**Kick-off: stationary gait trainer for children and small adults**

A group of children's rehabilitation clinics wants a machine in which patients who cannot yet walk practise stepping on the spot. It holds the pelvis and trunk and moves hip, knee and ankle of both legs, while the patient holds two handles. We plan 30 a year. It is a premium product: safety and fit come before cost, but tooling must suit the small number.

**Patients.** Up to 70 kg. First users have thighs and lower legs of 310 to 340 mm and are 270 to 320 mm across the hips. Each leg segment needs at least 80 mm of adjustment for later groups. The shortest setting must let the feet stand on the platform; the longest must let them hang at least 60 mm clear. The full height change takes 30 s at most.

**Motion.** Hip 30° forward and 10° back, knee straight to 70°, ankle 10° up and 20° down. The knee must never be driven past straight. Rated torque and speed: hip 45 N m and 120°/s, knee and ankle 35 N m and 150°/s. Sessions fill the working day.

**Loads.** A patient may put 700 N on one handle, lurch with 700 N against one hip support, or hang with full weight in the harness.

**Room.** Indoors, on a level floor. Parked, it must pass a 1.0 m door and stand within 850 mm front to back. Patients arrive by ceiling hoist, so nothing may stand above 1.75 m. Mass at most 150 kg.

**Supply.** One 230 V socket, 1100 W at most.

**Safety.** Gaps that close keep the 25 mm finger clearance of ISO 13854. A stop control must be in reach on either side and take away all drive. With the mains off or a stop pressed, staff must still be able to release the legs and lower the patient.

Processes and suppliers are open.

## Design

**What the patient does to the machine**

Three cases size the structure: 700 N on one grip, 700 N sideways on one hip pad, and 700 N hanging in the leg loops. For the drives, the worst case is a limp, straight leg at the longest setting. At 30° forward, a patient's leg of about 11 kg asks for some 19 N m at the hip and the powered leg itself for about 30 N m, so roughly 50 N m just to hold it.

**1. Two columns beside the hips**

An overhead gantry must clear a patient's head at about 1.8 m; it breaks the 1.75 m limit and blocks the hoist. A single column behind the back leaves the top free, but one guide must then take the roll of a grip load 262 mm off centre with the hips at their widest, 183 N m. Two columns 830 mm apart turn that into 221 N more on one and 221 N less on the other. I choose two, with a pelvis frame between them.

The side rails run 191 mm ahead of the deck. The front feet then stand 82 mm ahead of the grip's middle, so a patient's weight there stays inside the feet.

Structure is mostly aluminium. The deck alone weighs 8.4 kg (880 x 557 x 6.35 mm); in steel it would be 24 kg.

**2. A lift that cannot sink**

The two leg segments adjust by 160 mm together. Adding 75 mm of clearance for the longest leg and 5 mm before the low stop gives a stroke of 240 mm.

- Each column has a Tr16 x 2 screw. Its lead angle of 2.4° is well below the friction angle, so it locks itself.
- Patient, frame and legs are 121 kg, or 594 N a screw, and 815 N on one screw when the patient's weight is on that side's grip. That takes 815 x 2 / (2π x 0.21) = 1.2 N m of the gear motor's 2 N m.
- At 450 rpm the lift makes 15 mm/s.
- The same grip load, 434 mm ahead of the screws, puts about 2.1 kN on each of the loaded column's two guide blocks, 116 mm apart.
- A safety nut follows the lead nut and catches the slider if the thread wears through.

The screws have no mechanical link. The controller compares their absolute encoders and halts both if they part by 1 mm.

**3. Hips that widen about the middle**

Both hip carriers slide on two 31.75 mm shafts, moved by one screw with right- and left-hand thread, so the patient stays central. A lever then clamps each carrier to a third shaft.

With 700 N on the strap bar, a guide shaft bends by about 0.8 mm over its 738 mm span. A 19 mm shaft would bend 7.7 times as far, over 6 mm.

**4. One joint drive, used six times**

A motor in line with the joint would make the leg 163 mm wide before covers and take the place of the second fork plate. I set the motor parallel, 78 mm from the joint, with a belt between. The covered leg is 144 mm wide and the fork has a bearing on each side.

- The motor gives 0.64 N m. Through 120 to 1 at about 70 % that is 54 N m; through 100 to 1, 45 N m.
- The strain wave sets are rated at 52 N m (hip) and 40 N m (knee, ankle). The standard 40 N m set would miss the hip's 45 N m, so the hips get the high-torque type.
- Speeds are 150°/s and 180°/s. The current limit caps every joint at 82 N m.
- A crossed roller bearing carries the driven plate and a 6806 the idle one.
- Six M5 on a 20 mm circle would hold only about 54 N m by plain friction (6 x 6 kN x 0.15 x 10 mm). Diamond-coated shims raise that above the peak.
- Two 4 mm dowels, 54 mm apart, take the peak from fork plate to slide at 82 / 0.054 = 1.5 kN, or 121 MPa in shear.

Milled lugs stop each joint 3° beyond its working range, except at the straight knee, where the stop lies exactly at straight.

**5. Leg length that repeats**

A friction clamp could slip unnoticed and shift the knee axis. A sprung 6 mm pin drops into holes every 10 mm instead; 700 N on one foot loads it to 25 MPa. The 7075 slide runs between acetal liners. At full length 68 mm stay engaged, and peak torque presses the liner with about 4 MPa.

**6. Holding the patient**

Leg loops run from a steel bar in the spine to an eye beside each hip pad. Each pad stands on a milled fork that passes the motor and leads the load into the hip arm.

The handle is a 19.05 x 3 mm tube. A grip load acts 307 mm ahead of its front post: 215 N m / 529 mm³ = 407 MPa. 6061 aluminium would yield, so it is 42CrMo4, hardened after bending.

**7. Stopping and rescue**

A stop button on each column opens two relays in series, which cuts the 48 V and sets the motor brakes. A 24 V battery feeds a release button for each leg joint. A key switch runs the lift down on the same battery at 7 mm/s, 34 s for the whole stroke. Contact mats under the feet stop the lift on the deck or on someone's foot.

**8. Cables**

Mains stays in the right column. One trunk climbs the left column to a fused hub behind the spine, and six screened cables go on to the joints, each with its drive board beside the motor. Loops cross the moving joints.

**Making 30 a year**

- Rails: sawn 30 x 90 profile. Uprights: sawn bar, drilled and tapped, the rear ones also milled.
- Panels, deck and fork plates: laser-cut; bearing seats and dowel holes finished on the mill.
- Hip arms, link housings, slides and brackets: milled from plate; in arms and housings the seats of reducer and input bearing are bored in one set-up.
- Drums, hubs, sleeves and the width screw's guard tubes: turned.
- Twelve leg covers in eight shapes: printed in PA12, since 30 to 60 of a shape a year will not pay for a mould.
- Cuffs, straps and front panel: cut and sewn.
- Bought: motors, reducers, bearings, torque sensors, screws and guides, supplies, buttons, mats.

**Assembly and service**

1. Screw the base together, with the cross harness clipped under the deck.
2. Build the columns with guide, screw drive and electrics.
3. Build the six drums, then fit each to its arm or housing with motor, fork and belt.
4. Thread spine and hips on the shafts, with the guard tubes on the width screw, hang the leg loops on their bar, close the frame with the carriage plates and bolt it to the lift sliders.
5. Hang thighs, shanks and feet.
6. Lay the harnesses; close covers, with the hip pads, and panels.
7. Fit handles, cuffs, trunk pads and chest straps; zero the encoders; test stops, earth and lowering. Pack the front panel.

Leg covers come off with M3 screws. On thigh and shank the cuff must come out of its clamp before the inner one; the hip's inner one also needs the four M4 of its pad bracket. A hex key through each column cap turns its lift screw by hand.

**Check against the brief**

- Segments 310 to 340 mm, 80 mm of setting: met, 300 to 380 mm; the finger gaps rule out a shorter setting.
- Hip breadth: met, 238 to 358 mm between pads.
- Standing and hanging: met; the shortest legs reach the deck and the longest clear it by 75 mm.
- Height change: met, 16 s.
- Joint ranges: met at hip (35° and 15°) and ankle (15° and 25°). The knee bends to 90°, but the gait stops 5° short of the straight knee asked; whether that will do is an open question to the clinics.
- Knee never past straight: met by the stop on nominal sizes only; the gait must turn back 5° before it. At the lugs' 31 mm radius 0.1 mm is 0.2°, so the stop must move toward bent by its tolerance.
- Rated torque and speed: met joint by joint, not by all six at once, because the legs share 18 A; the gait's total current must be worked out. Holding the longest straight leg at 30° uses nearly all of the hip's 52 N m; at 35° it needs about 57 N m, so the controller must keep such a leg within 30°. The torque to swing it, and the life of reducers and belts, aren't shown yet and must be calculated from the gait. Heating over a full day is to be tested.
- 700 N on a grip: met in the tube: 407 MPa, or 550 MPa at the grip's tip, against a yield of about 900 MPa; posts and joints to be tested.
- 700 N on a hip pad: to be tested; I estimate 140 MPa in its bracket. With the lift up it tips the machine with 700 x 1.055 = 739 N m; machine and patient resist with 180 x 9.81 x 0.425 = 751 N m. That is too close on estimated masses: wider feet or floor anchors are needed.
- Hanging in the harness: to be tested. The chest wings suit a child; beyond a girth of about 700 mm not all their strips catch, and the shoulder harness must hold. For larger patients a front panel comes in the box and hooks on between the wings. It is padded and faced like them, 190 mm high and 480 mm long. Every strip catches with 178 mm of overlap at each end, so the belt then closes round 700 + 480 - 178, about 1000 mm. The panel is packed loose and not drawn; it too is to be tested with 700 N.
- Size: met; 897 mm wide over screw heads, 760 mm deep, 1545 mm high with the lift up. Castors or a trolley to take it through the door aren't in the model yet.
- Mass: my estimates for base, columns, pelvis frame and legs add up to 110 kg (19 + 40 + 20 + 31). It may reach 123 kg, still inside 150; to be weighed.
- 1100 W: to be tested. 18 A x 48 V + 120 W = 984 W leaves 116 W for losses, and this rests on the controller's limit.
- Finger gaps: met on nominal sizes. At the columns, with the hips widest, it is 25 mm with no reserve, so the outer stop collars must come in by the tolerances, which the hip breadth allows; measure every machine. Between the thigh's board box and the folded shank it is 29 mm. A segment set to 280 mm would leave only about 12 mm between the covers under the hip with the leg right back, and 18 mm behind the fully bent knee, where the knee guard shuts only the middle. Both segments therefore stop at 300 mm: that opens the gaps to about 12 + 20 x cos 15° = 31 mm and 18 + 20 = 38 mm, and leaves just the 80 mm of setting asked. With the leg fully forward, the rim of a 120 mm hip pad would be 17 mm from the thigh cover along the leg and 12 mm across it, about 24 mm round the cover's rounded edge; the pad is 110 mm across, which gives 28 mm. On the width screw each nut closes on its stop collars, though only the handwheel moves it. A guard tube on both sides of each hip carrier encloses the collars over the whole travel: at 76 mm (60 of travel, 10 of collar, 6 of nut) the outer one still ends 28 mm from the carriage plate with the hips widest. Under the feet the gap closes on the deck, guarded by the contact mats.
- Stop and rescue: provided; to be tested.
- Cost: not costed.

design.py (build123d, millimetres) builds the pieces and their assembly, and ends with product, the parts list, where each made piece names the folder of its shop programs. Part 1 of 6:

FILE: design.py
"""Stationary gait trainer: two legs with driven hip, knee and ankle on a pelvis frame that lifts between two columns."""
import math
from contextlib import contextmanager
from functools import cache

from build123d import *


# Stock
PANEL_T, DECK_T, FORK_T, PLATE_T, BAR_T, SHEET_T = 4.76, 6.35, 7.94, 12.7, 19.05, 1.9
PLY_T, WEB_T, CLOTH_T, WALL = 5, 1.5, 1, 2.5
PADDED_T = 2 * PLY_T
PITCH = {3: 0.5, 4: 0.7, 5: 0.8, 6: 1, 8: 1.25, 10: 1}  # ISO metric coarse; M10 is fine
CORE = {3: 2.5, 4: 3.3, 5: 4.2, 6: 5, 8: 6.8, 10: 9}
CLEAR = {3: 3.4, 4: 4.5, 5: 5.5, 6: 6.6, 8: 9}
CAP_HEAD = {3: 5.5, 4: 7, 5: 8.5, 6: 10, 8: 13}  # ISO 4762
CAP_KEY = {3: 2.5, 4: 3, 5: 4, 6: 5, 8: 6}
LOW_KEY = {3: 2, 4: 2.5, 5: 3, 6: 4, 8: 5}
TIGHT, SLIP, BOND = 0.01, 0.01, 0.04  # bearing seats: m5 and N6 (for C3 bearings), H7, and play for retaining compound
LEAD_IN = 0.4  # chamfer at the mouth of a seat
DOWEL_D, DOWEL_TIGHT, DOWEL_SLIP, DOWEL_DEPTH = 4, 3.98, 4.02, 9  # ISO 2338, in reamed holes
WASHER_T = 1  # ISO 7093 M4

# Base: 30 x 90 profile, slot 8
RAIL_W, RAIL_H, RAIL_Z = 30, 90, 69
SLOT_W, SLOT_LIP, SLOT_ROOM, SLOT_DEPTH = 8.2, 2.2, 16.4, 9
RAIL_SEAT_D = 13.5  # the corner screws pass the slot's lips and seat on the core
END_CAP_PEG_L, END_CAP_BLADE = 8, 2
RAIL_FRONT, DECK_FRONT, DECK_REAR = -312, -121, 436
RAIL_TOP = RAIL_Z + RAIL_H / 2
DECK_Z = RAIL_TOP + DECK_T
CROSS_Y = (DECK_FRONT + RAIL_W / 2, DECK_REAR - RAIL_W / 2)
DECK_SCREWS = [(x, y) for y in CROSS_Y for x in (-340, 0, 340)]
FEET_Y = (RAIL_FRONT + 30, DECK_REAR - 30)

# Columns: x counts outward from a column's middle
COLUMN_X, COLUMN_W, COLUMN_FRONT, COLUMN_REAR, COLUMN_TOP = 415, 50.8, 110, 360, 1118
COLUMN_HALF, COLUMN_Y = COLUMN_W / 2, (COLUMN_FRONT + COLUMN_REAR) / 2
RAIL_X = COLUMN_X + COLUMN_HALF - RAIL_W / 2
FRONT_T, CAP_H, CAP_R = 25.4, 25, 14
UPRIGHT_Z, CAP_Z = DECK_Z + BAR_T, COLUMN_TOP - CAP_H
FRONT_ROW = [(COLUMN_FRONT + 17, 1084 - 120 * k) for k in range(8)]
REAR_ROW = [(COLUMN_REAR - 8, z) for _, z in FRONT_ROW]
CAP_ROW = [(170, CAP_Z + 9), (270, CAP_Z + 9)]
CAP_OUTER = [(COLUMN_Y, CAP_Z + 9)]
INNER_SCREWS, SPARE_SCREWS = FRONT_ROW[::2] + REAR_ROW + CAP_ROW, [(147, 957), (147, 928), (238, 331)]  # the spare ones close mounting points for accessories
SKIRT_ROW = [(y, RAIL_Z) for y in (COLUMN_FRONT + 25, COLUMN_REAR - 25)]
FOOT_BOLTS = [(RAIL_X - COLUMN_X, y) for y in (-85, -55, 55, 85)]
UPRIGHT_BOLT_X, UPRIGHT_BOLT_Y = 13, 115
DUCT_X, DUCT_W, DUCT_L, DUCT_GUARD = -14.5, 17, 60, 3  # cable way through foot and deck, with a rubber edge guard
CAP_BOLTS, CRANK_HOLE = [(0, 129.5), (0, 349.5)], 16  # a hex key through the cap turns the lift screw for service
GRAB_Z, GRAB_SPAN, GRAB_OUT = 1010, 140, 42
LIGHT_Z, LIGHT_L, LIGHT_W, LIGHT_END_L, LIGHT_HOLE_Z = 303, 784, 7, 14, 205
STOP_BUTTON_Y, STOP_BUTTON_HOLE, STOP_BUTTON_SKIN = 320, 22.3, 4  # IEC 60947-5-1

# Lift
LIFT_DOWN, LIFT_UP, LEAD, LIFT_AMPS = 210, 30, 2, 3  # the shortest legs stand on the deck 5 above the low stop; the longest clear it by 75 at the top
GUIDE_Y, GUIDE_Z, GUIDE_L, GUIDE_H = COLUMN_FRONT + FRONT_T, 632, 460, 28  # size 15 profile rail
GUIDE_HOLES = [GUIDE_Z + 20 + 60 * k for k in range(8)]
SLIDER_Z, SLIDER_H, SLIDER_W, SLIDER_WEB, BLOCKS_Z = 981, 50, 44, 12, (-66, 50)
BLOCK_HOLES = [(x, z) for x in (-13, 13) for z in (-13, 13)]
SLIDER_SCREWS = [(x, z + middle) for x, z in BLOCK_HOLES for middle in BLOCKS_Z]
HANGER_X = (-24, -13)  # two hangers reach down from the nut to the tongues, and pass beside the shelf's arms
TONGUE_Y, TONGUE_Z, TONGUE_W, TONGUE_H, TONGUE_X, APRON_LAP = 59, 835, 16, 50, 31.5, 6
TONGUE_SLOT = (TONGUE_Z - TONGUE_H / 2 - LIFT_DOWN, TONGUE_Z + TONGUE_H / 2 + LIFT_UP)
SLIDER_HALF = COLUMN_Y - GUIDE_Y - GUIDE_H
TONGUE_BOLTS = [(y, z) for y in (-TONGUE_Y, TONGUE_Y) for z in (-14, 14)]
NUT_D, NUT_L, NUT_BORE, NUT_PCD = 24, 30, 25, 34  # the nut finds its place on the screw before it is tightened
SHELF_TOP, SHELF_H, SHELF_L = 690, 80, 80
SHELF_ENDS, SHELF_ARM, SHELF_ARM_W, SHELF_FOOT = (GUIDE_Y - COLUMN_Y, COLUMN_REAR - BAR_T - COLUMN_Y), (-90, -64), 24, 15  # a bridge from upright to upright
SHELF_BOLTS, BEARING_KEEPERS, CATCH_RING_T = (-106, -121), [(0, -20), (0, 20)], 3.42
LIMIT_Y, LIMIT_EARLY, LIMIT_HOLES = COLUMN_Y + SLIDER_HALF + 1.5, 3, [(12, 0), (22, 0)]  # the limit switches trip 3 before the stops
LIMITS_AT = [(LIMIT_Y, TONGUE_SLOT[0] + LIMIT_EARLY), (LIMIT_Y, SLIDER_Z + SLIDER_H / 2 + LIFT_UP - LIMIT_EARLY)]
GEAR_MOTOR_HOLES = [(x, y) for x in (-13, 13) for y in (-27, 27)]
GEAR_MOTOR_L, COUPLING_D, COUPLING_SCREWS = 130, 25, ((-37, 5.5), (-53, 3.5))  # height and radius of each set screw's flat

# Electrics: places on the inner panels as (y, z)
BOARD_T, FRAME_H, STANDOFF_H = 1.6, 3, 6
DRIVE_BOARD, CONTROL_BOARD, HUB_BOARD = (80, 54), (150, 110), (110, 64)
DRIVE_HOLES = [(x, y) for x in (-36, 36) for y in (-16, 16)]
CONTROL_HOLES = [(x, y) for x in (-70, 70) for y in (-50, 50)] + [(0, 0)]
HUB_HOLES = [(x, y) for x in (-50, 50) for y in (-26, 26)]
DRIVE_PLUGS = {"J2": (-17.5, 0), "J3": (-35.5, 6), "J4": (-35.5, -5.5), "J5": (-27.5, 5.5), "J6": (-27.5, -5), "J7": (31, -23), "J8": (-4, -22.5)}
HUB_PLUGS = {"J1": (0, -19), **{f"J{2 + k}": place for k, place in enumerate([(-42, 3), (42, 3), (-34, 20), (34, 20), (-12, 20), (12, 20)])}}
CONTROL_PLUGS = {"J1": (45, -46), "J2": (46, 45), "J3": (18, 43.5), "J4": (0, -46), "J5": (-32, 46), "J6": (-25, -46), "J7": (-56, 38), "J8": (-62, 22), "J9": (-8, 45),
                 "J10": (-30, 32)}
LIFT_BOARD_AT, CONTROL_AT, RESISTOR_AT = (300, 470), (238, 285), (165, 495)
BATTERY, BATTERY_AT, BATTERY_HOLES = (170, 72, 24), (234, 384), [(x, y) for x in (-90, 90) for y in (-26, 26)]
TRUNK_AT, TRUNK_HOLE, TRUNK_CLIPS_Z, TRUNK_D = (8, 400), 20, (600, 720), 10.8  # x and z on the left rear upright: the trunk runs up its back, out of the way of the feet
TRUNK_SCREWS, TRUNK_MOUTH, TRUNK_PLUG_L = [(x, y) for x in (-9.9, 9.9) for y in (-9.9, 9.9)], (0, 36, 22), 64  # M23 angled flange socket
MAIN_SUPPLY, MAIN_SUPPLY_AT = (115, 240, 41), (196, 340)
AUX_SUPPLY, AUX_SUPPLY_AT = (55, 130, 26), (305, 350)
INLET_Z, INLET_CUT, INLET_SCREWS, EARTH_AT = 200, (27.5, 47.5), [(-20, 0), (20, 0)], (160, 165)  # IEC 60320 C14, in the back of the right column, away from the feet
BONDING_AT = (160, 500)
CONSOLE_Z, CONSOLE_L, KEY_SWITCH_Z, KEY_SWITCH_L, NUT_POCKET = 190, 22, 1010, 32, 34  # in the back of the left column
DECK_CLIP_X, BUNDLE_D, FRAME_EARTH_Z = 250, 15, 535
STUD_FLANGE, EARTH_NUT_H, SERRATED_T, RING_T = 0.8, 3.2, 0.6, 0.8
CONDUIT, BUS_D, LIGHT_CABLE_D, GROMMET_HOLE, SLEEVE_HOLE = "conduit 7", 10, 3, 14, 7

# Legs
LEG_X, HIP_Y, HIP_Z, HIP_POSE = 231, 10, 1025, 2
THIGH, SHANK, LINK_MIN, LINK_MAX = 300, 320, 300, 380
HIP_BACK, HIP_FORWARD, KNEE_BEND, ANKLE_UP, ANKLE_DOWN = 15, 35, 90, 15, 25

# Joint module: z along the axis toward the belt, y toward the motor
DRUM_R, FACE, FLOOR, FORK = 39, 24.5, 16.5, 25
FORK_OUT, FORK_HALF = FORK + FORK_T, 37
SPLINE_D, SPLINE_Z, SPLINE_W, SPLINE_PCD = 70, 10.5, 7.5, 62  # size 20 cup set
GEARING, PEAK_TORQUE, MOTOR_RPM, DRIVE_AMPS = {"hip": (120, 52), "knee": (100, 40), "ankle": (100, 40)}, 82, 3000, 5  # ratio and rated N m; the current limit sets the peak
RING_BORE, RING_CORD, RING_SEAT, RING_DEPTH, SHIM_T = 55, 1, 57.2, 0.8, 0.2  # O-rings inside the bolt circle; friction shims
CUP_Z, CUP_BOSS, CUP_PCD, WAVE_TOP = SPLINE_Z - 21.3, 4.3, 24, SPLINE_Z + 12.2
ROLLER_BORE, ROLLER_D, ROLLER_Z, ROLLER_W = 30, 55, -22.5, 10
SEAL_BORE, SEAL_D, SEAL_Z, SEAL_BOSS = 35, 42, -28, 46
PILOT_Z, INPUT_BEARING_Z, BOSS_D, BOSS_TOP, PILOT_FLOAT = -16, 25.7, 30, 35.5, 0.8  # the 608 locates the input shaft, and the 686 floats in its seat
CODE_RING_BORE, CODE_RING_SUNK, CODE_RING_GROOVE = 72, 0.5, 5.2  # pilot of the encoder ring
SENSOR_D, SENSOR_T, SENSOR_PCD, SENSOR_HUB_PCD, LEAD_Y, GLAND_Z = 68, 8, 58, 20, -62, -25.3
SENSOR_DOWELS, SENSOR_SLOT_PLAY = [(-26, 15), (26, 15)], 0.3  # one stands in a hole of the sensor, the other in a slot that points at it
LUG_R, LUG_W, LUG_L, LUG_TOP, LUG_PLAY = 31, 7, 9.2, 29.5, 0.3  # two end stops, half a turn apart
OVERRUN = 3  # degrees from the controller's limits to the stops; the knee's stop lies at straight, and the gait turns back 5 degrees before it
MOTOR_Y, MOTOR_W, MOTOR_L, MOTOR_PCD, MOTOR_PILOT = 78, 60, 98, 70, 50  # 60 mm servo flange
PULLEY_TEETH, BELT_PITCH, BELT_W, BELT_Z, PULLEY_FACE, PULLEY_HUB = 30, 3, 9, 42.5, 10, 6  # HTD 3M
READER_HOLES = [(35.5, 47), (35.5, 62)]
BELT_COVER, MOTOR_COVER, LOW_COVER, FORK_ROOM, FORK_SWING = 58.5, 85.5, 50, 36.3, 40.5
BEARINGS = {"686": (6, 13, 5), "608": (8, 22, 7), "6800": (10, 19, 5), "6806": (BOSS_D, 42, 7), "3201": (12, 32, 15.9), "roller": (ROLLER_BORE, ROLLER_D, ROLLER_W)}
SEATS = {size: d + {"686": SLIP, "6800": SLIP, "6806": BOND}.get(size, -TIGHT) for size, (_, d, _) in BEARINGS.items()}

# Links: x to the rear on the right leg
LINK_HALF, CHANNEL_HALF, LINK_LOW, LINK_TOP, COVER_TOP = 50, 43, 38.5, 198, 212
WALL_Z = DECK_T - FACE
CHANNEL_MID = (WALL_Z + FLOOR) / 2
LINER_T, LINER_LOW, LINER_LIP, SLIDE_PLAY = 1.5, 52, 9, 0.1
PRONG_GAP, INNER_GUIDE_Y, INNER_GUIDE_T, INNER_GUIDE_SCREWS = 30.5, (112, 152), 10, [(0, 121), (0, 143)]  # backs the prongs from inside, so that both carry the torque
HEAD_TOP, HEAD_LOW, HEAD_HALF, SLIDE_CROTCH, SLIDE_TIP = -44, -80, 34, -169, -250
FORK_SCREWS = [(x, y) for x in (-27, 27) for y in (-51, -73)]
FORK_DOWELS = [(-27, -62), (27, -62)]
CLAMP_Y, STOP_SCREW_Y, GROOVE_DEPTH, KNOB_L = 185, 169, 4, 16
LINK_STEP, LOCK_Z, LOCK_HOLE, LOCK_DEPTH, LOCK_CONE = 10, 8.8, 6.1, 5, 0.8  # countersunk index holes, beside the channel's middle
PLUNGER_M, PLUNGER_THREAD, PLUNGER_HEX, PLUNGER_PIN, PLUNGER_TRAVEL = 10, 8, 4, 6, 5
LID_SCREWS = [(x, y) for x in (-46.5, 46.5) for y in (58, 122, 192)]
COVER_SCREWS = [(-45, 176), (-45, 142), (45, 142)]
CROSSING = (44, -10)  # y and z of the sensor cable's way into a housing
BOX_X, BOX_LOW, BOX_TOP, BOX_FACE = 92, 75, 163, 42  # the shortest shank folds to 29 from the thigh's box; the finger gap of ISO 13854 is 25
LINK_BOARD, BUS_PLUG, BUS_ENTRY = ((BOX_LOW + BOX_TOP) / 2, 3), 28, (120, 18)
BUTTON_AT, VENT_AT, VENT_HOLE, BOX_INLET_X = (0, 184), (23, 188), 10, 76
GUARD_W, GUARD_TAB, GUARD_Y, GUARD_Z = 72, 14, (-66, 47), (-9.5, 9.5)  # a loop of stiff coated belting shuts the back of each knee, and bulges outward as it bends
GUARD_TOP_R, GUARD_HEEL_R, GUARD_LOW_R, GUARD_KEY_HOLE, GUARD_SHOULDER, GUARD_NARROW = 7, 6, 3, 6, 5, 12
GUARD_BACK = GUARD_Y[1] - GUARD_Y[0] + GUARD_TAB + GUARD_LOW_R - GUARD_HEEL_R
CUFF_Y, CUFF_BLOCK, CUFF_ROD_X, CUFF_ROD_D = 100, (30, (-17, 11.5), 46), 17, 15.875
CUFF_BORE, CUFF_SEAT, CUFF_SCREWS_Z, CUFF_SLIT, CUFF_CLAMPS = 15.9, 3.5, (-8, 8), 1.5, [(-12.5, -14), (-12.5, 14)]  # a split clamp
CUFF_KEY_Z, CUFF_KEYWAY, CUFF_KEYWAY_DEPTH, CUFF_SIDEWAYS = 17.5, 4.1, 3.5, 15
CUFF_ARM_Z, CUFF_ARM_Y, CUFF_ARM_W, CUFF_ARM_T, CUFF_SPACER_T = 51.2, 115, 44, 9.53, SHEET_T
CUFF_BOLTS, CUFF_STEP, CUFF_DEPTH = (-48, -18), 10, 40  # the shell can be set back by 40, for a thicker limb
SHELL_Z, SHELL_T = CUFF_ARM_Z + CUFF_ARM_T + CUFF_SPACER_T, 4.76

# Hip arm: x up on the right leg
ARM_HALF, ARM_STEP, ARM_END, ARM_SEAT = 44, 180, 226, -6
ARM_BOLTS = [(x, y) for x in (-32, 28) for y in (192, 216)]
ARM_DOWELS = [(-32, 204), (28, 204)]
HIP_BOARD_Y, HIP_NOSE, HIP_CLIP = 147, 62, (50, -2)
BULKHEAD_Y, BULKHEAD_W, BULKHEAD_T, BULKHEAD_FOOT, BULKHEAD_WALL = 180.3, 76, 2.66, 12.5, 56  # carries the hip's release button and bus lead, so that the cover comes off bare
BULKHEAD_PORTS, BUTTON_HOLE = (38, 22), 19.2  # up the wall, and to each side
BULKHEAD_X, BULKHEAD_REAR = (ARM_BOLTS[0][0] + ARM_BOLTS[-1][0]) / 2, BULKHEAD_Y + 2 * BULKHEAD_T + BULKHEAD_FOOT
HIP_MOTOR_SCREWS = [(-38.5, 112)]  # the pad's screws hold the cover's nose
HIP_BELT_SCREWS = [(-38.5, 80), (-38.5, 124), (38.5, 124)]
HIP_PAD_D, HIP_PAD_Y, HIP_PAD_T, HIP_PAD_SEAMS = 110, -18.5, 24, (5, 15)
HIP_PAD_SCREWS, HIP_PAD_BOSS, HIP_PAD_SUNK = [(-20, 18), (20, 18), (0, -24)], 5, 3.5
BRACKET_Z, BRACKET_T, BRACKET_RIB_Z, BRACKET_INSET = HIP_PAD_BOSS - HIP_NOSE, 10, -37, 5.8  # a fork round the motor takes the pad's load to the hip arm
BRACKET_LEG_X, BRACKET_LEG_Y, BRACKET_SCREWS = (31, 41), (58, 82), [(x, y) for x in (-36.5, 36.5) for y in (63.5, 76.5)]
LOOP_EYE_R, LOOP_EYE_ANGLE, LOOP_EYE_D, LOOP_EYE_W = 78, -32, 12, 24  # the leg loop hooks in here, above and ahead of the hip axis, behind the pad
LEVER_Z = 10

# Foot: from the ankle; the sole's x counts outward from the leg's plane
SOLE_Z, SOLE_X, HEEL_Y, TOE_Y, HEEL_R, TOE_R, SOLE_T = -83, -104, 44, -100, 43, 48, 2
TOE_SPACER, TOE_SPACER_D, FOOT_KNOB = (-107, -67), 25.4, (-40, -70)
FOOT_SCREWS, FOOT_DOWELS = [(25, -56), (18, -76), (-30, -57), (-70, -74)], [(26, -67), (-60, -64)]
TOE_SCREWS = [(x, y) for x in (-5.5, 5.5) for y in (-5.5, 5.5)]
SOLE_SCREWS = [(x, y) for x in (-15, 15) for y in (-55, 3)]
STRAP_Y, STRAP_SPAN, STRAP_TAB, HEEL_WALL = (-50, -105, 25), 120, 11, 7  # ears for instep, toe and a spare pair at the heel
STRAP_EARS, STRAP_EAR_W = [(s * STRAP_SPAN / 2, y) for y in STRAP_Y for s in (-1, 1)], 20
CONTACT_PAD_T, CONTACT_LEAD_Y = 10, -8  # a switch mat under the whole of each plate stops the lift on the deck or on a foot

# Pelvis frame: shafts as (y, z)
CARRIAGE_X = COLUMN_X - TONGUE_X - SHEET_T - PLATE_T
GUIDE_SHAFT_D, GUIDE_SHAFTS = 31.75, [(335, 1085), (335, 965)]
CLAMP_SHAFT_D, CLAMP_SHAFT = 19.05, (HIP_Y + 204, 1028)
WIDTH_SCREW_D, WIDTH_SCREW, WIDTH_LEAD, JOURNAL_SEAT = 12, (262, 1038), 3, 12
WIDTH_NUT_D, WIDTH_NUT_L, WIDTH_NUT_FLANGE, WIDTH_NUT_SCREWS, WHEEL_X, WHEEL_FLAT = 22, 18, 6, (-18, 18), 22, 5
TIE_BAR_D, TIE_BAR = 22.225, (235, 916)
SHAFT_SEAT, WIDTH_IN, WIDTH_OUT, COLLAR_W = 4, 20, 40, 10  # at the widest the legs pass the columns with the 25 mm finger gap of ISO 13854
WIDTH_GUARD_BORE, WIDTH_GUARD_D, WIDTH_GUARD_FLANGE, WIDTH_GUARD_T = 26, 28, 48, 4
WIDTH_GUARD_L = WIDTH_IN + WIDTH_OUT + COLLAR_W + WIDTH_NUT_FLANGE  # encloses a stop collar over the whole travel
SHAFT_PLAY, SPINE_BORE, ARM_BORE = 0.05, GUIDE_SHAFT_D + 0.1, CLAMP_SHAFT_D + 0.35  # the shafts are bright bar as sold
SHAFT_CHAMFER, JOURNAL_BORE = 1, JOURNAL_SEAT - 0.02
JOURNAL_FLANGE, WIDTH_END_PLAY = 2, 1.6  # the width screw floats between its bushes' flanges, and the levers hold the setting
SIDE_X, SIDE_REAR = LEG_X + ARM_SEAT - PLATE_T, 364
BUSH_D, BUSH_SEAT, BUSH_OUT, BUSH_IN = 35.72, 42, 50, 60
CLIP_Y, CLIP_Z, CLIP_REACH = 354, (1015, 1035), 13
HANDLE_X, HANDLE_Z, HANDLE_D, HANDLE_WALL, HANDLE_REAR = 208, 1133, 19.05, 3, 312
HANDLE_RUN, HANDLE_BEND, HANDLE_R, HANDLE_RISE, HANDLE_SPLAY = 352, 20, 57, 264, 15
GRIP_D, GRIP_L = 32, 230
HANDLE_PIN_D, HANDLE_PIN_L = 6, 30  # ISO 8752, through rear post and tube: it takes the grip's torque and pull
FRONT_POST_Y, REAR_POST_Y, POST_R, POST_T, POST_FOOT = 120, 298, 16, 24, 10
FRONT_POST_BOLTS, REAR_POST_BOLTS = (23, 38), (-44, -70)
SPINE_REAR, SPINE_TOP = 356, 1500
SACRAL_Y, SACRAL_Z, SACRAL, SACRAL_T = 138, 1035, (172, 112), 20
BACK_Y, BACK_Z, BACK_T, BACK_BOLTS = 156, 1168, 15, (1232, 1368)
SACRAL_BOLTS = (SACRAL_Z - 20, SACRAL_Z + 20)
STRAP_BAR_D, STRAP_BAR, STRAP_BAR_HALF, KEEPER_R = 19.05, (174, 1021), 66, 23  # rear anchor of the leg loops
STRAP_BAR_BORE = STRAP_BAR_D + 0.1
WING_Z, WING_H, WING_X, WING_SAG = 1291, 190, 53, 7
ROOT_H, ROOT_LAP, ROOT_SCREWS = 160, 43, (-60, -20, 20, 60)  # each wing is box-stitched to a root of heavy webbing, which the clamp squeezes on the back plate
WING_CLAMP_X, WING_CLAMP_W, HARNESS_Z, HARNESS_TAB, HARNESS_SCREWS = 29, 36, 109, 24, (-9, 9)  # the clamp's ends hold the harness in the same way
WING_CLAMP_L, WING_CLAMP_SCREWS = 242, [(0, z) for z in ROOT_SCREWS] + [(x, s * HARNESS_Z) for x in HARNESS_SCREWS for s in (-1, 1)]
NECK_CLAMP = (268, 1445)
HUB_BOX, HUB_Z, HUB_BOARD_Z, HUB_BOLTS, HUB_BOSS = (132, 150, 58), 1030, -18, (-15, 30), 9
HUB_LID_SCREWS = [(x, y) for x in (-60, 60) for y in (-69, 69)]
HUB_BRANCHES, HUB_EXIT = (-15, 32, 54), 44  # hip, knee and ankle
HUB_GLAND, GLAND_M = (-HUB_BOX[0] / 2, -45, 42), 20

# Soft goods: runs (length, drop) and turns (degrees to the left, inner radius, and the slant of the fold if it has one) in turn
THIGH_R, CALF_R, CUFF_TURN, CUFF_BACK = 45, 38, 100, 42  # inside the padding; the corner lies this far behind the link
THIGH_CUFF_H, UPPER_CUFF_H, LOWER_CUFF_H, THIGH_SHELL_H, CALF_ARM_H = 95, 68, 78, 76, 54
THIGH_CUFF_L, UPPER_CUFF_L, CALF_CUFFS_APART = 450, 343, 146
CALF_SHELL_H, CALF_NOTCH, CALF_NOTCH_R = CALF_CUFFS_APART + CALF_ARM_H, 5, 5  # the calf shell's two arms part this far ahead of the bend
SHELL_FRONT, SHELL_BAR, SHELL_SLOT, SHELL_LINING = -74, 8, 6, PADDED_T + WEB_T  # each strap is sewn round the front bar, and turns back round the rear one
THIGH_STRAP_W, STRAP_W, FOOT_STRAP_W = 50, 38, 25
THIGH_STRAP_L, CUFF_STRAP_L, ANKLE_STRAP_L = 520, 420, 370  # from the eye on; they close round girths of 560, 450 and 400
HARNESS_L = 700  # with its loop and buckle, 950 from anchor to anchor
EYE_SLANT, EYE_BEND, EYE_GAP, EYE_LAP = 25, 3, 0.1, 1.5  # the lap is box-stitched over 1.5 widths
SEAM_IN, SEAM_W, SEAM_DEPTH = 7, 1.5, 0.25
BUCKLE_BAR, SEAT_STRAP_X, SEAT_PAD_AT, HARNESS_PAD_AT = 4, 44, 175, 44
PIPING_T, PIPING_OUT = 2, 1.5  # the bead that stands out of an edge; its flange between the plies is left off


def eye(bar, clear, width):
    """A strap's sewn end: the lap, a joggle, and half a turn round a bar of this thickness."""
    slant = math.radians(EYE_SLANT)
    rise = (bar - (2 * EYE_BEND + WEB_T) * (1 - math.cos(slant))) / math.sin(slant)
    return (EYE_LAP * width, 0), (-EYE_SLANT, EYE_BEND), (rise, 0), (EYE_SLANT, EYE_BEND), (clear, 0), (180, (bar + EYE_GAP) / 2)


def cut_to(length, thick, *path, drop=0):
    """The path, and a last run that uses up the length."""
    used = sum(math.radians(abs(a)) * (b + thick / 2) if k % 2 else a for k, (a, b, *_) in enumerate(path))
    return *path, (round(length - used), drop)


def corner_y(radius):
    """Where a cuff's corner ends and its side begins."""
    return CUFF_BACK - radius * math.tan(math.radians(CUFF_TURN / 2))


def shell(radius, rear, height, straps, width):
    side = corner_y(radius) - SHELL_FRONT
    slots = [(run, along, height / 2 + z, SHELL_SLOT, width + 2) for run, along in ((0, SHELL_BAR + SHELL_SLOT / 2), (1, side - SHELL_BAR - SHELL_SLOT / 2)) for z in straps]
    return ((rear, 0), (-CUFF_TURN, radius + SHELL_LINING), (side, 0)), height, SHELL_T, 6, slots


def harness_band(*path):
    return path, STRAP_W, WEB_T, 2, [(0, HARNESS_TAB, STRAP_W / 2 + x, CLEAR[4]) for x in HARNESS_SCREWS]


def foot_strap(over, *arch):
    """One half of a strap that closes by hook and pile; over: how far it lies outside the other half."""
    path = (24 - over, 0), (90, 4), *[(a, b + over * (k % 2)) for k, (a, b) in enumerate(arch)], (2, 0)
    return path, FOOT_STRAP_W, WEB_T, 1.5, ((0, STRAP_TAB, FOOT_STRAP_W / 2, CLEAR[4]),)


THIGH_EYE, CALF_EYE = eye(SHELL_T, SHELL_BAR, THIGH_STRAP_W), eye(SHELL_T, SHELL_BAR, STRAP_W)
BAR_EYE, BUCKLE_END = eye(STRAP_BAR_D, 3, STRAP_W), eye(BUCKLE_BAR - EYE_GAP, 2, STRAP_W)[::-1]  # at a buckle or hook the lap is the adjuster's free tail
THIGH_SEAT, UPPER_SEAT = ((75, 0), (-CUFF_TURN, THIGH_R)), ((85, 0), (-CUFF_TURN, CALF_R))
INSTEP_ARCH, TOE_ARCH = ((23, 0), (-150, 41.5)), ((8, 0), (-90, 22), (39, 0), (-60, 22))  # as set, 68 and 34 over the sole; each lets out by 25
BANDS = {  # path, height, thickness, corner radius, holes (run, along, down, diameter, and the length of a slot)
    "left_thigh_cuff": (cut_to(THIGH_CUFF_L, PLY_T, *THIGH_SEAT, (25, 0), (-158, PLY_T, 39)), THIGH_CUFF_H, PLY_T, 18, ()),
    "right_thigh_cuff": (cut_to(THIGH_CUFF_L, PLY_T, *THIGH_SEAT, (150, 0), (-21, 40), drop=-14), THIGH_CUFF_H, PLY_T, 18, ()),
    "left_upper_cuff": (cut_to(UPPER_CUFF_L, PLY_T, *UPPER_SEAT, (44, 0), (-150, PLY_T, 38)), UPPER_CUFF_H, PLY_T, 20, ()),
    "right_upper_cuff": (cut_to(UPPER_CUFF_L, PLY_T, *UPPER_SEAT, (72, 0), (-32, 50), drop=-8), UPPER_CUFF_H, PLY_T, 20, ()),
    "lower_cuff": (((54, 0), (-CUFF_TURN, CALF_R), (107, 0)), LOWER_CUFF_H, PLY_T, 18, ()),
    "left_thigh_strap": (THIGH_EYE + cut_to(THIGH_STRAP_L, WEB_T, (95, 0), (172, 3, 38), (232, 0), (-180, 2)), THIGH_STRAP_W, WEB_T, 2, ()),
    "right_thigh_strap": (THIGH_EYE + cut_to(THIGH_STRAP_L, WEB_T, (150 + SHELL_FRONT + SHELL_BAR - corner_y(THIGH_R), 0), (-21, 40 + PADDED_T), (108, -12), (180, WEB_T), (108, 12),
                                             (21, 40 + PADDED_T + 3 * WEB_T), (72, 0), (-180, WEB_T)), THIGH_STRAP_W, WEB_T, 2, ()),
    **{f"{hand}_{name}_strap": (CALF_EYE + cut_to(length, WEB_T, (reach + ahead, 0), (turn, 3, slant)), STRAP_W, WEB_T, 2, ())
       for hand, reach, slant in (("left", 80, 48), ("right", 122, -48)) for name, length, ahead, turn in (("cuff", CUFF_STRAP_L, 0, 173), ("ankle", ANKLE_STRAP_L, 14, -176))},
    "thigh_shell": shell(THIGH_R, 66, THIGH_SHELL_H, (0,), THIGH_STRAP_W),
    "calf_shell": shell(CALF_R, 50, CALF_SHELL_H, (-CALF_CUFFS_APART / 2, CALF_CUFFS_APART / 2), STRAP_W),
    "left_wing": (((44, 0), (-62, 50), (110, 12), (4, 200), (185, 34)), WING_H, PLY_T, 22, ()),
    "right_wing": (((81, -15), (-90, 55), (195, -32)), WING_H, PLY_T, 39, ()),
    "wing_root": (((WING_CLAMP_W + 0.5, 0), (90, WEB_T), (PADDED_T - 3 * WEB_T, 0), (-90, WEB_T), (ROOT_LAP, 0)), ROOT_H, WEB_T, 2, [(0, WING_CLAMP_W / 2, ROOT_H / 2 + z, CLEAR[4]) for z in ROOT_SCREWS]),
    "harness_pad": (((140, 0),), 70, PLY_T, 12, ()),
    "left_harness_strap": harness_band(*cut_to(HARNESS_L, WEB_T, (38, 0), (180, 6), (74, 0), (-180, 4, 45), (225, 0), (180, 2), (165, 0), (-180, 2))),
    "right_harness_strap": harness_band(*cut_to(HARNESS_L, WEB_T, (38, 0), (180, 6), (132, 0), (-180, 4, -43), (202, 0), (180, 2, -43), (135, 0), (-180, 2, -7))),
    "left_harness_loop": harness_band((63, 0), (180, 8.5, -33), (250, 0), *BUCKLE_END),
    "right_harness_loop": harness_band((38, 0), (180, 8.5, 38), (250, 0), *BUCKLE_END),
    "seat_strap": ((*BAR_EYE, (305, 0), (180, 2, -7), (245, 0), (-180, 2, -7), (75, 0), *BUCKLE_END), STRAP_W, WEB_T, 2, ()),
    "seat_pad": (((130, 0), (20, 40), (90, 0)), 84, PLY_T, 16, ()),
    "foot_strap": foot_strap(0, *INSTEP_ARCH),
    "foot_hook_strap": foot_strap(WEB_T + EYE_GAP, *INSTEP_ARCH),
    "toe_strap": foot_strap(0, *TOE_ARCH),
    "toe_hook_strap": foot_strap(WEB_T + EYE_GAP, *TOE_ARCH),
    "knee_guard": (((GUARD_TAB, 0), (180, GUARD_TOP_R), (GUARD_BACK, 0), (90, GUARD_HEEL_R), (LINK_HALF - HEAD_HALF + 2 * GUARD_TOP_R - GUARD_HEEL_R - GUARD_LOW_R, 0), (90, GUARD_LOW_R), (GUARD_TAB, 0)),
                   GUARD_W, WEB_T, 2, [(run, along, GUARD_W / 2 + z, d) for z in GUARD_Z for run, along, d in
                                       ((0, GUARD_TAB / 2, CLEAR[4]), (3, GUARD_TAB / 2, CLEAR[4]), (1, GUARD_TAB / 2, GUARD_KEY_HOLE), (1, GUARD_TAB / 2 + GUARD_Y[1] - GUARD_Y[0], GUARD_KEY_HOLE))]),
    "hip_bulkhead": (((BULKHEAD_FOOT, 0), (90, BULKHEAD_T), (BULKHEAD_WALL, 0)), BULKHEAD_W, BULKHEAD_T, 4,
                     [(0, BULKHEAD_REAR - y, BULKHEAD_W / 2 + x - BULKHEAD_X, CLEAR[6]) for x, y in ARM_BOLTS if y < BULKHEAD_REAR] + [(0, BULKHEAD_REAR + HIP_Y - CLAMP_SHAFT[0], BULKHEAD_W / 2, 31)]
                     + [(1, BULKHEAD_PORTS[0], BULKHEAD_W / 2 + k * BULKHEAD_PORTS[1], BUTTON_HOLE) for k in (-1, 1)]),
}
PADDED = ["Left thigh cuff", "Right thigh cuff", "Left upper cuff", "Right upper cuff", "Lower cuff", "Left wing", "Right wing"]  # spacer mesh inside, a facing of loop pile outside
SEAMS = {  # beside the one round the edge: (run, from, to), each place as along and down
    "left_thigh_cuff": [(1, (4, 0), (4, THIGH_CUFF_H))], "right_thigh_cuff": [(1, (4, 0), (4, THIGH_CUFF_H)), (2, (14, 0), (14, THIGH_CUFF_H))],
    "left_upper_cuff": [(1, (4, 0), (4, UPPER_CUFF_H))], "right_upper_cuff": [(1, (4, 0), (4, UPPER_CUFF_H))],
    "lower_cuff": [(1, (u, 0), (u, LOWER_CUFF_H)) for u in (4, 58)],
    "left_wing": [(0, (39, 0), (39, WING_H)), (1, (104, 0), (104, WING_H))], "right_wing": [(1, (0, WING_H / 2), (195, WING_H / 2))],
}
for padded in PADDED:
    inner_path, *sizes = BANDS[folder := padded.lower().replace(" ", "_")]
    BANDS[f"{folder}_facing"] = (tuple((a, b - math.copysign(PLY_T, a) * (k % 2), *slant) for k, (a, b, *slant) in enumerate(inner_path)), *sizes)
    SEAMS[f"{folder}_facing"] = SEAMS[folder]

PX, NX, PY, NY, PZ, NZ = (1, 0, 0), (-1, 0, 0), (0, 1, 0), (0, -1, 0), (0, 0, 1), (0, 0, -1)
UP, DOWN = (Align.CENTER, Align.CENTER, Align.MIN), (Align.CENTER, Align.CENTER, Align.MAX)
CUT = Mode.SUBTRACT


# ---------------------------------------------------------------- features

def on(point, out):
    """A place on a face, with z pointing out of it."""
    return Plane(origin=point, z_dir=out).location


def polar(r, degrees):
    return r * math.cos(math.radians(degrees)), r * math.sin(math.radians(degrees))


def bolt_circle(pcd, count, start=0, y=0):
    return [(u, v + y) for u, v in (polar(pcd / 2, start + 360 * k / count) for k in range(count))]


def at_z(points, z):
    return [(x, y, z) for x, y in points]


def at_x(points, x):
    return [(x, y, z) for y, z in points]


def holes(points, out, d, depth):
    with Locations(*[on(p, out) for p in points]):
        Cylinder(d / 2, depth, align=DOWN, mode=CUT)


def tapped(points, out, m, depth):
    """Blind threads, drilled three pitches deeper."""
    holes(points, out, m, depth)
    holes(points, out, CORE[m], depth + 3 * PITCH[m])


def counterbored(points, out, m, depth, sunk):
    holes(points, out, CLEAR[m], depth)
    holes(points, out, CAP_HEAD[m] + 0.8, sunk)


def countersunk(points, out, m, depth):
    """For ISO 10642 heads."""
    holes(points, out, CLEAR[m], depth)
    with Locations(*[on(p, out) for p in points]):
        Cone(m / 2, 1.12 * m, 0.62 * m, align=DOWN, mode=CUT)


def lead_in(points, out, d, size=LEAD_IN):
    with Locations(*[on(p, out) for p in points]):
        Cone(d / 2, d / 2 + size, size, align=DOWN, mode=CUT)


def block(x, y, z, mode=Mode.ADD):
    with Locations((sum(x) / 2, sum(y) / 2, sum(z) / 2)):
        Box(abs(x[1] - x[0]), abs(y[1] - y[0]), abs(z[1] - z[0]), mode=mode)


def disc(d, z0, z1, at=((0, 0),), mode=Mode.ADD):
    with Locations(*at_z(at, min(z0, z1))):
        Cylinder(d / 2, abs(z1 - z0), align=UP, mode=mode)


def outline(*corners):
    """A sketch through corners (u, v) or (u, v, fillet radius)."""
    points = [c[:2] for c in corners]
    if sum(a[0] * b[1] - a[1] * b[0] for a, b in zip(points, points[1:] + points[:1])) < 0:
        points.reverse()
    with BuildSketch() as sketch:
        Polygon(*points, align=None)
        for corner in corners:
            if len(corner) > 2 and corner[2] > 0:
                fillet(sketch.vertices().sort_by_distance((*corner[:2], 0))[0], corner[2])
    return sketch.sketch


def window(u, v, r):
    return outline((u[0], v[0], r), (u[1], v[0], r), (u[1], v[1], r), (u[0], v[1], r))


def slot(centre, length, width, angle=90):
    with BuildSketch() as sketch:
        with Locations(centre):
            SlotOverall(length, width, rotation=angle)
    return sketch.sketch


def pad(sketch, start, end, plane=Plane.XY, mode=Mode.ADD):
    """Extrudes a sketch between two heights over a plane."""
    extrude(plane.offset(start) * sketch, amount=end - start, dir=plane.z_dir, mode=mode)


def turned(*profile, mode=Mode.ADD):
    """Revolves a profile of (diameter, z) about z."""
    revolve(Plane.XZ * outline(*[(p[0] / 2, *p[1:]) for p in profile]), axis=Axis.Z, mode=mode)


def ring(bore, d, z0, z1, edge=0):
    with BuildPart() as part:
        disc(d, z0, z1)
        if bore:
            disc(bore, z0, z1, mode=CUT)
        if edge:
            chamfer(part.edges().filter_by(GeomType.CIRCLE), edge)
    return part.part


def other_hand(piece):
    with BuildPart() as part:
        add(piece)
        mirror(about=Plane.YZ, mode=Mode.REPLACE)
    return part.part


# ---------------------------------------------------------------- base

@cache
def rail_section():
    mouth, room = SLOT_W / 2, SLOT_ROOM / 2
    tee = outline((-mouth, 1), (-mouth, -SLOT_LIP), (-room, -SLOT_LIP), (-room, -5), (-mouth, -SLOT_DEPTH),
                  (mouth, -SLOT_DEPTH), (room, -5), (room, -SLOT_LIP), (mouth, -SLOT_LIP), (mouth, 1))
    with BuildSketch() as section:
        RectangleRounded(RAIL_W, RAIL_H, 2)
        with Locations(*[Location((s * RAIL_W / 2, k * RAIL_W, 0), (0, 0, -90 * s)) for s in (-1, 1) for k in (-1, 0, 1)],
                       Location((0, RAIL_H / 2, 0)), Location((0, -RAIL_H / 2, 0), (0, 0, 180))):
            add(tee, mode=CUT)
        with GridLocations(0, RAIL_W, 1, 3):
            Circle(CORE[8] / 2, mode=CUT)
        with GridLocations(0, RAIL_W, 1, 2):
            add(outline((-12.8, -4.6), (-9, -4.6), (-5, -8.6), (5, -8.6), (9, -4.6), (12.8, -4.6), (12.8, 4.6), (9, 4.6), (5, 8.6), (-5, 8.6), (-9, 4.6), (-12.8, 4.6)), mode=CUT)
    return section.sketch


def make_side_rail():
    with BuildPart() as part:
        pad(rail_section(), RAIL_FRONT, DECK_REAR)
        holes([(RAIL_W / 2 - SLOT_DEPTH, k * RAIL_W, y) for y in CROSS_Y for k in (-1, 1)], PX, SLOT_W, RAIL_W - 2 * SLOT_DEPTH)
        holes([(RAIL_W / 2, k * RAIL_W, y) for y in CROSS_Y for k in (-1, 1)], PX, RAIL_SEAT_D, SLOT_DEPTH)
    return part.part


def make_cross_rail():
    half = RAIL_X - RAIL_W / 2
    with BuildPart() as part:
        pad(rail_section(), -half, half)
        for end in (-1, 1):
            holes([(0, k * RAIL_W, end * half) for k in (-1, 1)], (0, 0, end), 8, 24)
    return part.part


def make_deck():
    half = RAIL_X + RAIL_W / 2 - 0.4
    with BuildPart() as part:
        pad(window((-half, half), (DECK_FRONT, DECK_REAR), 3), 0, DECK_T)
        countersunk(at_z(DECK_SCREWS, DECK_T), PZ, 6, DECK_T)
        for s in (-1, 1):
            holes([(s * (COLUMN_X + x), COLUMN_Y + y, DECK_T) for x, y in FOOT_BOLTS], PZ, CLEAR[6], DECK_T)
            pad(slot((s * (COLUMN_X + DUCT_X), COLUMN_Y), DUCT_L + 2 * DUCT_GUARD, DUCT_W + 2 * DUCT_GUARD), 0, DECK_T, mode=CUT)
            holes([(s * DECK_CLIP_X, COLUMN_Y - CLIP_REACH, DECK_T)], PZ, 4, DECK_T)
    return part.part


def make_edge_guard():
    with BuildPart() as part:
        pad(slot((0, 0), DUCT_L + 2 * DUCT_GUARD, DUCT_W + 2 * DUCT_GUARD), 0, 6)
        pad(slot((0, 0), DUCT_L, DUCT_W), 0, 6, mode=CUT)
    return part.part


# ---------------------------------------------------------------- columns

def make_column_foot():
    half = (COLUMN_REAR - COLUMN_FRONT) / 2
    with BuildPart() as part:
        block((-COLUMN_HALF, COLUMN_HALF), (-half, half), (0, BAR_T))
        pad(slot((DUCT_X, 0), DUCT_L, DUCT_W), 0, BAR_T, mode=CUT)
        holes(at_z(FOOT_BOLTS, BAR_T), PZ, CLEAR[6], BAR_T)
        countersunk([(a * UPRIGHT_BOLT_X, b * UPRIGHT_BOLT_Y, 0) for a in (-1, 1) for b in (-1, 1)], NZ, 8, BAR_T)
    return part.part


def upright(y0, y1, row, end):
    """end: -1 at the front of the column, 1 at its rear."""
    block((-COLUMN_HALF, COLUMN_HALF), (y0, y1), (UPRIGHT_Z, CAP_Z))
    for s in (-1, 1):
        tapped(at_x(row, s * COLUMN_HALF), (s, 0, 0), 4, 10)
    tapped([(s * UPRIGHT_BOLT_X, COLUMN_Y + end * UPRIGHT_BOLT_Y, UPRIGHT_Z) for s in (-1, 1)], NZ, 8, 19)
    tapped([(0, COLUMN_Y + SHELF_ENDS[end > 0], SHELF_TOP + z) for z in SHELF_BOLTS], (0, -end, 0), 6, 12)
    tapped([(*CAP_BOLTS[end > 0], CAP_Z)], PZ, 5, 12)


def make_front_upright():
    with BuildPart() as part:
        upright(COLUMN_FRONT, GUIDE_Y, FRONT_ROW, -1)
        tapped([(0, GUIDE_Y, z) for z in GUIDE_HOLES + [FRAME_EARTH_Z]], PY, 4, 8)
        tapped([(0, COLUMN_FRONT, GRAB_Z + s * GRAB_SPAN / 2) for s in (-1, 1)], NY, 6, 12)
        holes([(0, COLUMN_FRONT, LIGHT_HOLE_Z)], NY, SLEEVE_HOLE, FRONT_T)
    return part.part


def make_rear_upright():
    """The right column's, with the mains inlet."""
    w, h = INLET_CUT
    with BuildPart() as part:
        upright(COLUMN_REAR - BAR_T, COLUMN_REAR, REAR_ROW, 1)
        pad(window((-w / 2, w / 2), (INLET_Z - h / 2, INLET_Z + h / 2), 2.5), -COLUMN_REAR, BAR_T - COLUMN_REAR, Plane.XZ, CUT)
        tapped([(x, COLUMN_REAR, INLET_Z + z) for x, z in INLET_SCREWS], PY, 3, 7)
    return part.part


def make_trunk_upright():
    """The left column's rear upright, with the trunk's socket and clips, the console's socket and the key switch."""
    x, z = TRUNK_AT
    with BuildPart() as part:
        upright(COLUMN_REAR - BAR_T, COLUMN_REAR, REAR_ROW, 1)
        ports = [(0, COLUMN_REAR - BAR_T, v) for v in (CONSOLE_Z, KEY_SWITCH_Z)]
        holes(ports, NY, STOP_BUTTON_HOLE, BAR_T)
        holes(ports, NY, NUT_POCKET, BAR_T - PANEL_T)
        holes([(x, COLUMN_REAR, z)], PY, TRUNK_HOLE, BAR_T)
        tapped([(u, COLUMN_REAR, v) for u, v in around(TRUNK_AT, TRUNK_SCREWS)], PY, 3, 8)
        tapped([(x - CLIP_REACH, COLUMN_REAR, v) for v in TRUNK_CLIPS_Z], PY, 4, 8)
    return part.part


def make_column_cap():
    with BuildPart() as part:
        pad(outline((COLUMN_FRONT, CAP_Z), (COLUMN_REAR, CAP_Z), (COLUMN_REAR, COLUMN_TOP, 4), (COLUMN_FRONT, COLUMN_TOP, CAP_R)), -COLUMN_HALF, COLUMN_HALF, Plane.YZ)
        holes([(0, STOP_BUTTON_Y, CAP_Z)], NZ, 38, CAP_H - STOP_BUTTON_SKIN)
        holes([(0, STOP_BUTTON_Y, CAP_Z)], NZ, STOP_BUTTON_HOLE, CAP_H)
        holes([(0, COLUMN_Y, CAP_Z)], NZ, SEATS["6800"], 6)  # the screw's upper bearing floats
        lead_in([(0, COLUMN_Y, CAP_Z)], NZ, SEATS["6800"])
        holes([(0, COLUMN_Y, CAP_Z)], NZ, CRANK_HOLE, CAP_H)
        counterbored(at_z(CAP_BOLTS, COLUMN_TOP), PZ, 5, CAP_H, 5.5)
        for s in (-1, 1):
            tapped(at_x(CAP_ROW + CAP_OUTER, s * COLUMN_HALF), (s, 0, 0), 4, 10)
    return part.part


def panel(low):
    """A column's side, drawn in y and z."""
    pad(outline((COLUMN_FRONT, low, 2), (COLUMN_REAR, low, 2), (COLUMN_REAR, COLUMN_TOP, 4), (COLUMN_FRONT, COLUMN_TOP, CAP_R)), -PANEL_T / 2, PANEL_T / 2, Plane.YZ)


def make_outer_panel():
    with BuildPart() as part:
        panel(RAIL_Z - RAIL_H / 2 + 2)
        holes(at_x(FRONT_ROW + REAR_ROW + CAP_OUTER, PANEL_T / 2), PX, 4.8, PANEL_T)
        holes(at_x(SKIRT_ROW, PANEL_T / 2), PX, CLEAR[6], PANEL_T)
        holes(at_x(SPARE_SCREWS, PANEL_T / 2), PX, 4, PANEL_T)
    return part.part


def around(centre, points):
    return [(centre[0] + u, centre[1] + v) for u, v in points]


def supply_holes(size):
    return [(s * (size[0] / 2 - 12), s * (size[1] / 2 - 25)) for s in (-1, 1)]

def inner_panel(side):
    """Its show face looks at the user; the electrics are screwed to its back."""
    show, out = -side * PANEL_T / 2, (-side, 0, 0)
    panel(DECK_Z + 0.5)
    for y in (COLUMN_Y - TONGUE_Y, COLUMN_Y + TONGUE_Y):
        pad(window((y - TONGUE_W / 2 - 1, y + TONGUE_W / 2 + 1), TONGUE_SLOT, 1), -PANEL_T, PANEL_T, Plane.YZ, CUT)
    countersunk(at_x(INNER_SCREWS, show), out, 4, PANEL_T)
    holes(at_x([p for place in LIMITS_AT for p in around(place, LIMIT_HOLES)], show), out, 3, PANEL_T)
    holes(at_x(around(LIFT_BOARD_AT, [(v, u) for u, v in DRIVE_HOLES]), show), out, 3, PANEL_T)
    return show, out


def make_left_inner_panel():
    with BuildPart() as part:
        show, out = inner_panel(1)
        holes(at_x(around(CONTROL_AT, CONTROL_HOLES) + around(RESISTOR_AT, [(0, -40), (0, 40)]) + around(BATTERY_AT, BATTERY_HOLES), show), out, 3, PANEL_T)
    return part.part


def make_right_inner_panel():
    with BuildPart() as part:
        show, out = inner_panel(-1)
        countersunk(at_x(around(MAIN_SUPPLY_AT, supply_holes(MAIN_SUPPLY)) + around(AUX_SUPPLY_AT, supply_holes(AUX_SUPPLY)), show), out, 4, PANEL_T)
    return part.part


@cache
def make_left_lift_slider():
    """About the nut's middle; the tongues reach through the inner panel."""
    front, half, inner, tongue = -SLIDER_HALF, SLIDER_H / 2, TONGUE_Y - TONGUE_W / 2, TONGUE_Z - SLIDER_Z
    web, top, knee, low = front + SLIDER_WEB, BLOCKS_Z[1] + 21, BLOCKS_Z[0] - 22, tongue - TONGUE_H / 2
    with BuildPart() as part:
        pad(outline((front, knee - SLIDER_WEB), (web, knee - SLIDER_WEB, 2), (web, -half, 8.5), (half, -half, 2), (half, half), (web, half, 8.5), (web, top, 2), (front, top)), HANGER_X[0], SLIDER_W / 2, Plane.YZ)
        pad(outline((front, low, 2), (-inner, low), (-inner, knee, 2), (web, knee, 5), (web, 0), (front, 0)), *HANGER_X, Plane.YZ)
        pad(outline((inner, low), (SLIDER_HALF, low, 2), (SLIDER_HALF, half, 2), (0, half), (0, -half), (inner, -half, 8.5)), *HANGER_X, Plane.YZ)
        for y in (-TONGUE_Y, TONGUE_Y):
            block((-TONGUE_X, HANGER_X[0]), (y - TONGUE_W / 2, y + TONGUE_W / 2), (low, low + TONGUE_H))
        holes(at_x(around((0, tongue), TONGUE_BOLTS), -TONGUE_X), NX, 8, TONGUE_X + HANGER_X[1])
        disc(NUT_BORE, -half, half, mode=CUT)
        for s in (-1, 1):
            tapped(at_z(bolt_circle(NUT_PCD, 4, 45), s * half), (0, 0, s), 4, 12)
        holes([(x, front, z) for x, z in SLIDER_SCREWS], NY, CLEAR[4], SLIDER_WEB)
    return part.part


def make_right_lift_slider():
    return other_hand(make_left_lift_slider())


def make_lift_shelf():
    (front, rear), (low, high), foot, half = SHELF_ENDS, SHELF_ARM, SHELF_BOLTS[-1] - 8, SHELF_L / 2
    with BuildPart() as part:
        pad(outline(*[(s * y, z, r) for s, end in ((1, rear), (-1, -front)) for y, z, r in
                      [(half, 0, 2), (half, high, 8.5), (end, high, 0), (end, foot, 0), (end - SHELF_FOOT, foot, 2), (end - SHELF_FOOT, low, 8.5), (half + 16, low, 4), (half, -SHELF_H, 8.5)][::s]]),
            -SLIDER_W / 2, SLIDER_W / 2, Plane.YZ)
        for s in (-1, 1):
            for y in ((front, -half - 9), (half + 9, rear)):
                block((s * SHELF_ARM_W / 2, s * SLIDER_W), y, (foot, 0), CUT)  # leads pass beside the arms
        pad(window((-20, 20), (10 - SHELF_H, -22), 8.5), -COLUMN_HALF, COLUMN_HALF, Plane.YZ, CUT)  # room for the coupling
        holes([(0, 0, 0)], PZ, SEATS["3201"], 15.9)
        lead_in([(0, 0, 0)], PZ, SEATS["3201"])
        holes([(0, 0, 0)], PZ, 26, 26)
        holes([(0, 0, -SHELF_H)], NZ, 22.1, 11)
        tapped(at_z(GEAR_MOTOR_HOLES, -SHELF_H), NZ, 4, 10)
        tapped(at_z(BEARING_KEEPERS, 0), PZ, 4, 9)
        for y, out in ((front, NY), (rear, PY)):
            holes([(0, y, z) for z in SHELF_BOLTS], out, CLEAR[6], SHELF_FOOT)
    return part.part


def make_catch_ring():
    """Comes down on the safety nut if the lead nut wears through."""
    with BuildPart() as part:
        add(ring(17, SLIDER_W, 0, CATCH_RING_T))
        holes(at_z(bolt_circle(NUT_PCD, 4, 45), CATCH_RING_T), PZ, CLEAR[4], CATCH_RING_T)
    return part.part


def make_board_frame():
    length, width = DRIVE_BOARD
    with BuildPart() as part:
        pad(window((-length / 2, length / 2), (-20, 20), 4), 0, 1.2)
        pad(window((3 - length / 2, length / 2 - 3), (-13.5, 13.5), 2), 0, 1.2, mode=CUT)
        disc(7, 0, FRAME_H, DRIVE_HOLES)
        holes(at_z(DRIVE_HOLES, FRAME_H), PZ, CLEAR[3], FRAME_H)
    return part.part


def bare_board(size, points):
    with BuildPart() as part:
        Box(*size, BOARD_T, align=UP)
        holes(at_z(points, BOARD_T), PZ, 3.2, BOARD_T)
    return part.part


def make_drive_board():
    return bare_board(DRIVE_BOARD, DRIVE_HOLES)


def make_control_board():
    return bare_board(CONTROL_BOARD, CONTROL_HOLES)


def make_hub_board():
    return bare_board(HUB_BOARD, HUB_HOLES)


# ---------------------------------------------------------------- pelvis frame

SHAFTS = [(GUIDE_SHAFTS, GUIDE_SHAFT_D, 8), ([CLAMP_SHAFT], CLAMP_SHAFT_D, 8), ([TIE_BAR], TIE_BAR_D, 8)]


@cache
def make_left_carriage_plate():
    with BuildPart() as part:
        pad(outline((120, 896, 10), (162, 804, 10), (308, 804, 10), (356, 896, 10), (356, 1112, 8), (332, 1146, 8), (144, 1146, 8), (120, 1112, 8)), 0, PLATE_T, Plane.YZ)
        for places, d, m in SHAFTS:
            holes(at_x(places, 0), NX, d + SHAFT_PLAY, SHAFT_SEAT)
            lead_in(at_x(places, 0), NX, d + SHAFT_PLAY)
            countersunk(at_x(places, PLATE_T), PX, m, PLATE_T)
        countersunk(at_x(around((COLUMN_Y, TONGUE_Z), TONGUE_BOLTS), 0), NX, 8, PLATE_T)
        holes(at_x([WIDTH_SCREW], 0), NX, JOURNAL_BORE, PLATE_T)
    return part.part


def make_right_carriage_plate():
    return other_hand(make_left_carriage_plate())


def make_apron():
    """With the carriage plate it keeps fingers out of the panel's slots over the whole lift."""
    half, top = TONGUE_Y + TONGUE_W / 2 + APRON_LAP, TONGUE_H / 2
    with BuildPart() as part:
        pad(window((-half, half), (-top - LIFT_DOWN - LIFT_UP - APRON_LAP, top), 6), -SHEET_T / 2, SHEET_T / 2, Plane.YZ)
        holes(at_x(TONGUE_BOLTS, SHEET_T / 2), PX, CLEAR[8], SHEET_T)
    return part.part


def cross_shaft(d, m, half=CARRIAGE_X + SHAFT_SEAT):
    with BuildPart() as part:
        add(ring(0, d, -half, half, SHAFT_CHAMFER))
        for end in (-1, 1):
            tapped([(0, 0, end * half)], (0, 0, end), m, 19)
    return part.part


def make_guide_shaft():
    return cross_shaft(GUIDE_SHAFT_D, 8)


def make_clamp_shaft():
    return cross_shaft(CLAMP_SHAFT_D, 8)


def make_tie_bar():
    return cross_shaft(TIE_BAR_D, 8)


def make_strap_bar():
    return cross_shaft(STRAP_BAR_D, 8, STRAP_BAR_HALF)


def make_strap_keeper():
    """Closes the bar's end against the sacral plate, and is larger than a strap's eye can open."""
    front = SACRAL_Y + PANEL_T + 0.3 - STRAP_BAR[0]
    with BuildPart() as part:
        pad(outline((front, -KEEPER_R, 2), (KEEPER_R, -KEEPER_R, 16), (KEEPER_R, KEEPER_R, 16), (front, KEEPER_R, 2)), -PANEL_T / 2, PANEL_T / 2, Plane.YZ)
        holes([(PANEL_T / 2, 0, 0)], PX, CLEAR[8], PANEL_T)
    return part.part


def make_stop_collar():
    with BuildPart() as part:
        add(ring(WIDTH_SCREW_D + 0.1, 25, -COLLAR_W / 2, COLLAR_W / 2, 0.5))
        holes([(12.5, 0, 0)], PX, 4, 12.5)
    return part.part


def make_width_guard():
    """Keeps fingers from between a width nut and its stop collar."""
    with BuildPart() as part:
        disc(WIDTH_GUARD_FLANGE, 0, WIDTH_GUARD_T)
        disc(WIDTH_GUARD_D, 0, WIDTH_GUARD_L)
        disc(WIDTH_GUARD_BORE, 0, WIDTH_GUARD_L, mode=CUT)
        holes([(x, 0, WIDTH_GUARD_T) for x in WIDTH_NUT_SCREWS], PZ, CLEAR[4], WIDTH_GUARD_T)
    return part.part
